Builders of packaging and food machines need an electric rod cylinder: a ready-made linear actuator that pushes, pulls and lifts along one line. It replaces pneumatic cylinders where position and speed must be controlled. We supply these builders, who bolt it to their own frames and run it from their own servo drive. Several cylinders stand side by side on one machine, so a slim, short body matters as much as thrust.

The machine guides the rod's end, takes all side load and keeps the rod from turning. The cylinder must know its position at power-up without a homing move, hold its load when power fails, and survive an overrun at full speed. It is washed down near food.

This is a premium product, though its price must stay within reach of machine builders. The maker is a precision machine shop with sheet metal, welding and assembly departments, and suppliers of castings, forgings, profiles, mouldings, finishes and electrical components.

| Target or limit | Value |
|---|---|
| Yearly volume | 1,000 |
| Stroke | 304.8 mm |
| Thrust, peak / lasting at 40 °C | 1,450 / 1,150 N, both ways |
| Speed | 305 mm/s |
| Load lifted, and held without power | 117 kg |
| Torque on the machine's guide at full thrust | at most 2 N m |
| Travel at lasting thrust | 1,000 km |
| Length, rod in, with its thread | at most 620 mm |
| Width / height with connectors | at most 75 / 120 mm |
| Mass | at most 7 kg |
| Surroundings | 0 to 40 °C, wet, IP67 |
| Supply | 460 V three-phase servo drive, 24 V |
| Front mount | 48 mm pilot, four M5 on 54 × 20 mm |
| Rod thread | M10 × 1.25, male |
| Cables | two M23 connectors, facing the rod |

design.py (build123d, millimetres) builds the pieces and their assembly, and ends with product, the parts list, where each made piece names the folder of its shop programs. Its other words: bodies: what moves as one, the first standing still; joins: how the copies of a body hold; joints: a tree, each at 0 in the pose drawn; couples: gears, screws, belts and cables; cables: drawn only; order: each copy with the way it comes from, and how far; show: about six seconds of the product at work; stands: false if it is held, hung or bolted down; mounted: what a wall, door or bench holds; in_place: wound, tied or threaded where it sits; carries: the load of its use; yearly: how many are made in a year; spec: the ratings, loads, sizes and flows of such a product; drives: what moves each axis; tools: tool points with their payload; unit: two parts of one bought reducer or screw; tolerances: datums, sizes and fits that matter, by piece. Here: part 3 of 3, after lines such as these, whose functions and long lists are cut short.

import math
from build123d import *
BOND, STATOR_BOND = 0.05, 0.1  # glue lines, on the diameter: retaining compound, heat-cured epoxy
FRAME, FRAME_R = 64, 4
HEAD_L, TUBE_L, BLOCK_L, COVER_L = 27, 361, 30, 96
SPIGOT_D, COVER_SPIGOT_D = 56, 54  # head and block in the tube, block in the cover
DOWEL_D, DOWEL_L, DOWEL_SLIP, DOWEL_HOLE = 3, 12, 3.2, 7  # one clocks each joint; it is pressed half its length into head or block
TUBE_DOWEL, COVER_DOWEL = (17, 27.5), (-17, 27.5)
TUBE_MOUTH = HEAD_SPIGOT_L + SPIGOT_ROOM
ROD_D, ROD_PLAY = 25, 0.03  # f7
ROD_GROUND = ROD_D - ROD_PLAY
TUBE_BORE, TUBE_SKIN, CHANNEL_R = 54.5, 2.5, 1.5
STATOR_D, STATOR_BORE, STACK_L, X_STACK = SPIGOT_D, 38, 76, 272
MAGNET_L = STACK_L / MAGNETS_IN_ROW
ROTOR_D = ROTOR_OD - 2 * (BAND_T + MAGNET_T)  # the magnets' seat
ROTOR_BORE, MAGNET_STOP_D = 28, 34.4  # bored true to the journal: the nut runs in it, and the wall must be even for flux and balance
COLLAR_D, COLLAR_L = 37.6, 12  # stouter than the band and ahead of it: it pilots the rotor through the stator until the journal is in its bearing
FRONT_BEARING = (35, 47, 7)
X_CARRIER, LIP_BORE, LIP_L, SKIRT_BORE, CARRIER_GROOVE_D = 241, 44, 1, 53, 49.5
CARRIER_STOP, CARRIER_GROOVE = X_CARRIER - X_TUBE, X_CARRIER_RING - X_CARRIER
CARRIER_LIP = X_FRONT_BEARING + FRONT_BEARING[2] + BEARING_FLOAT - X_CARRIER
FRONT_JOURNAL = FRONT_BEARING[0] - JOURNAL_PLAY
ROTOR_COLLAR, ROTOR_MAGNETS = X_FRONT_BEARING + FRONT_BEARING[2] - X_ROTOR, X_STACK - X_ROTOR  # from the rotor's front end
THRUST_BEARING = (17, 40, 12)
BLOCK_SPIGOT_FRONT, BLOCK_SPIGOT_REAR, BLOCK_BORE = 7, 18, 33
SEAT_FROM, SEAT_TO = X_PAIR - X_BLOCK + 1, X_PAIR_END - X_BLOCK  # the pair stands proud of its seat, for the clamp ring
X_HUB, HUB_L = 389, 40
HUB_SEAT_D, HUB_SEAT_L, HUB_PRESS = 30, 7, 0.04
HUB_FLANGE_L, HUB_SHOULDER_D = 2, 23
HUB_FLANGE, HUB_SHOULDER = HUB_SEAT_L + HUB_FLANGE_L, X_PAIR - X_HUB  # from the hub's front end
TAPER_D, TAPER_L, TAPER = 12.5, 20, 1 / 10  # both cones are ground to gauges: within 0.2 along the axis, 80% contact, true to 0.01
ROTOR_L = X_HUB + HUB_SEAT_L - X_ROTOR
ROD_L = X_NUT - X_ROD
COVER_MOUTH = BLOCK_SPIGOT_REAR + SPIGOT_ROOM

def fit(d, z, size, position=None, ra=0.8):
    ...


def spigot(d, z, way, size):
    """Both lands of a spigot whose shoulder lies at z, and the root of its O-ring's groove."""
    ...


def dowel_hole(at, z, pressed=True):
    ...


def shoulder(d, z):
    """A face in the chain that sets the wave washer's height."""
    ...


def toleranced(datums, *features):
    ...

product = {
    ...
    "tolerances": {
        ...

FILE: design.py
        "Main tube": toleranced(
            [(FRAME / 2 - 2, 0, TUBE_L), (SPIGOT_D / 2, 0, TUBE_L - STACK_L)], fit(SPIGOT_D, TUBE_L - STACK_L, "H7"),
            fit(SPIGOT_D, TUBE_MOUTH / 2, "H7", 0.1), shoulder((SPIGOT_D + TUBE_BORE) / 2, CARRIER_STOP),
            *[dowel_hole(TUBE_DOWEL, z, pressed=False) for z in (DOWEL_D, TUBE_L - DOWEL_D)]),
        "Bearing block": toleranced(
            [(FRAME / 2 - 2, 0, 0), (SPIGOT_D / 2, 0, -1)], *spigot(SPIGOT_D, 0, -1, "js6"), *spigot(COVER_SPIGOT_D, BLOCK_L, 1, "js7"),
            fit(THRUST_BEARING[1], (SEAT_FROM + SEAT_TO) / 2, "H6", 0.025), shoulder(BLOCK_BORE + 2, SEAT_TO), fit(BLOCK_BORE, SEAT_TO + 5, "H8", 0.05, 1.6),
            dowel_hole(TUBE_DOWEL, DOWEL_D), dowel_hole(COVER_DOWEL, BLOCK_L - DOWEL_D)),
        "Rear cover": toleranced(
            [(FRAME / 2 - 2, 0, 0), (COVER_SPIGOT_D / 2, 0, COVER_MOUTH / 2)], fit(COVER_SPIGOT_D, COVER_MOUTH / 2, "H8"), dowel_hole(COVER_DOWEL, DOWEL_D, pressed=False)),
        "Bearing carrier": toleranced(
            [(SPIGOT_D / 2 - 2, 0, 0), (SPIGOT_D / 2, 0, CARRIER_LIP)], fit(SPIGOT_D - BOND, CARRIER_LIP, "js6"), fit(FRONT_BEARING[1], CARRIER_LIP - 4, "H7", 0.02),
            fit(CARRIER_GROOVE_D, CARRIER_GROOVE + 1, "H12", ra=3.2)),
        "Rotor hub": toleranced(
            [(HUB_SHOULDER_D / 2 - 1, 0, HUB_SHOULDER), (THRUST_BEARING[0] / 2, 0, HUB_L / 2)],
            fit(THRUST_BEARING[0], HUB_L / 2, [0, 0.009]), fit(HUB_SEAT_D + HUB_PRESS, HUB_SEAT_L / 2, "js5", 0.02),
            {"at": [0, 0, TAPER_L / 2], "d": TAPER_D - TAPER * TAPER_L / 2, "size": [-0.01, 0.01], "position": 0.01, "ra": 0.4}),  # the taper, at its gauge plane
        "Rotor tube": toleranced(
            [(ROTOR_D / 2 - 0.5, 0, ROTOR_L), (HUB_SEAT_D / 2, 0, ROTOR_L - HUB_SEAT_L / 2)], fit(HUB_SEAT_D, ROTOR_L - HUB_SEAT_L / 2, "JS5"),
            fit(FRONT_JOURNAL, ROTOR_COLLAR - FRONT_BEARING[2] / 2, "js5", 0.03), shoulder(COLLAR_D - 1.5, ROTOR_COLLAR),
            fit(COLLAR_D, ROTOR_COLLAR + COLLAR_L / 2, "js9", ra=1.6), fit(ROTOR_D, ROTOR_MAGNETS + MAGNET_L, "js8", 0.05, 1.6),
            fit(ROTOR_BORE, ROTOR_MAGNETS + MAGNET_L, "H10", 0.05, 3.2)),
        "Thrust tube": toleranced([(ROD_D / 2 - 1, 0, ROD_L), (ROD_GROUND / 2, 0, ROD_L / 2)], fit(ROD_GROUND, ROD_L / 2, "js7", ra=0.3)),
    },
}
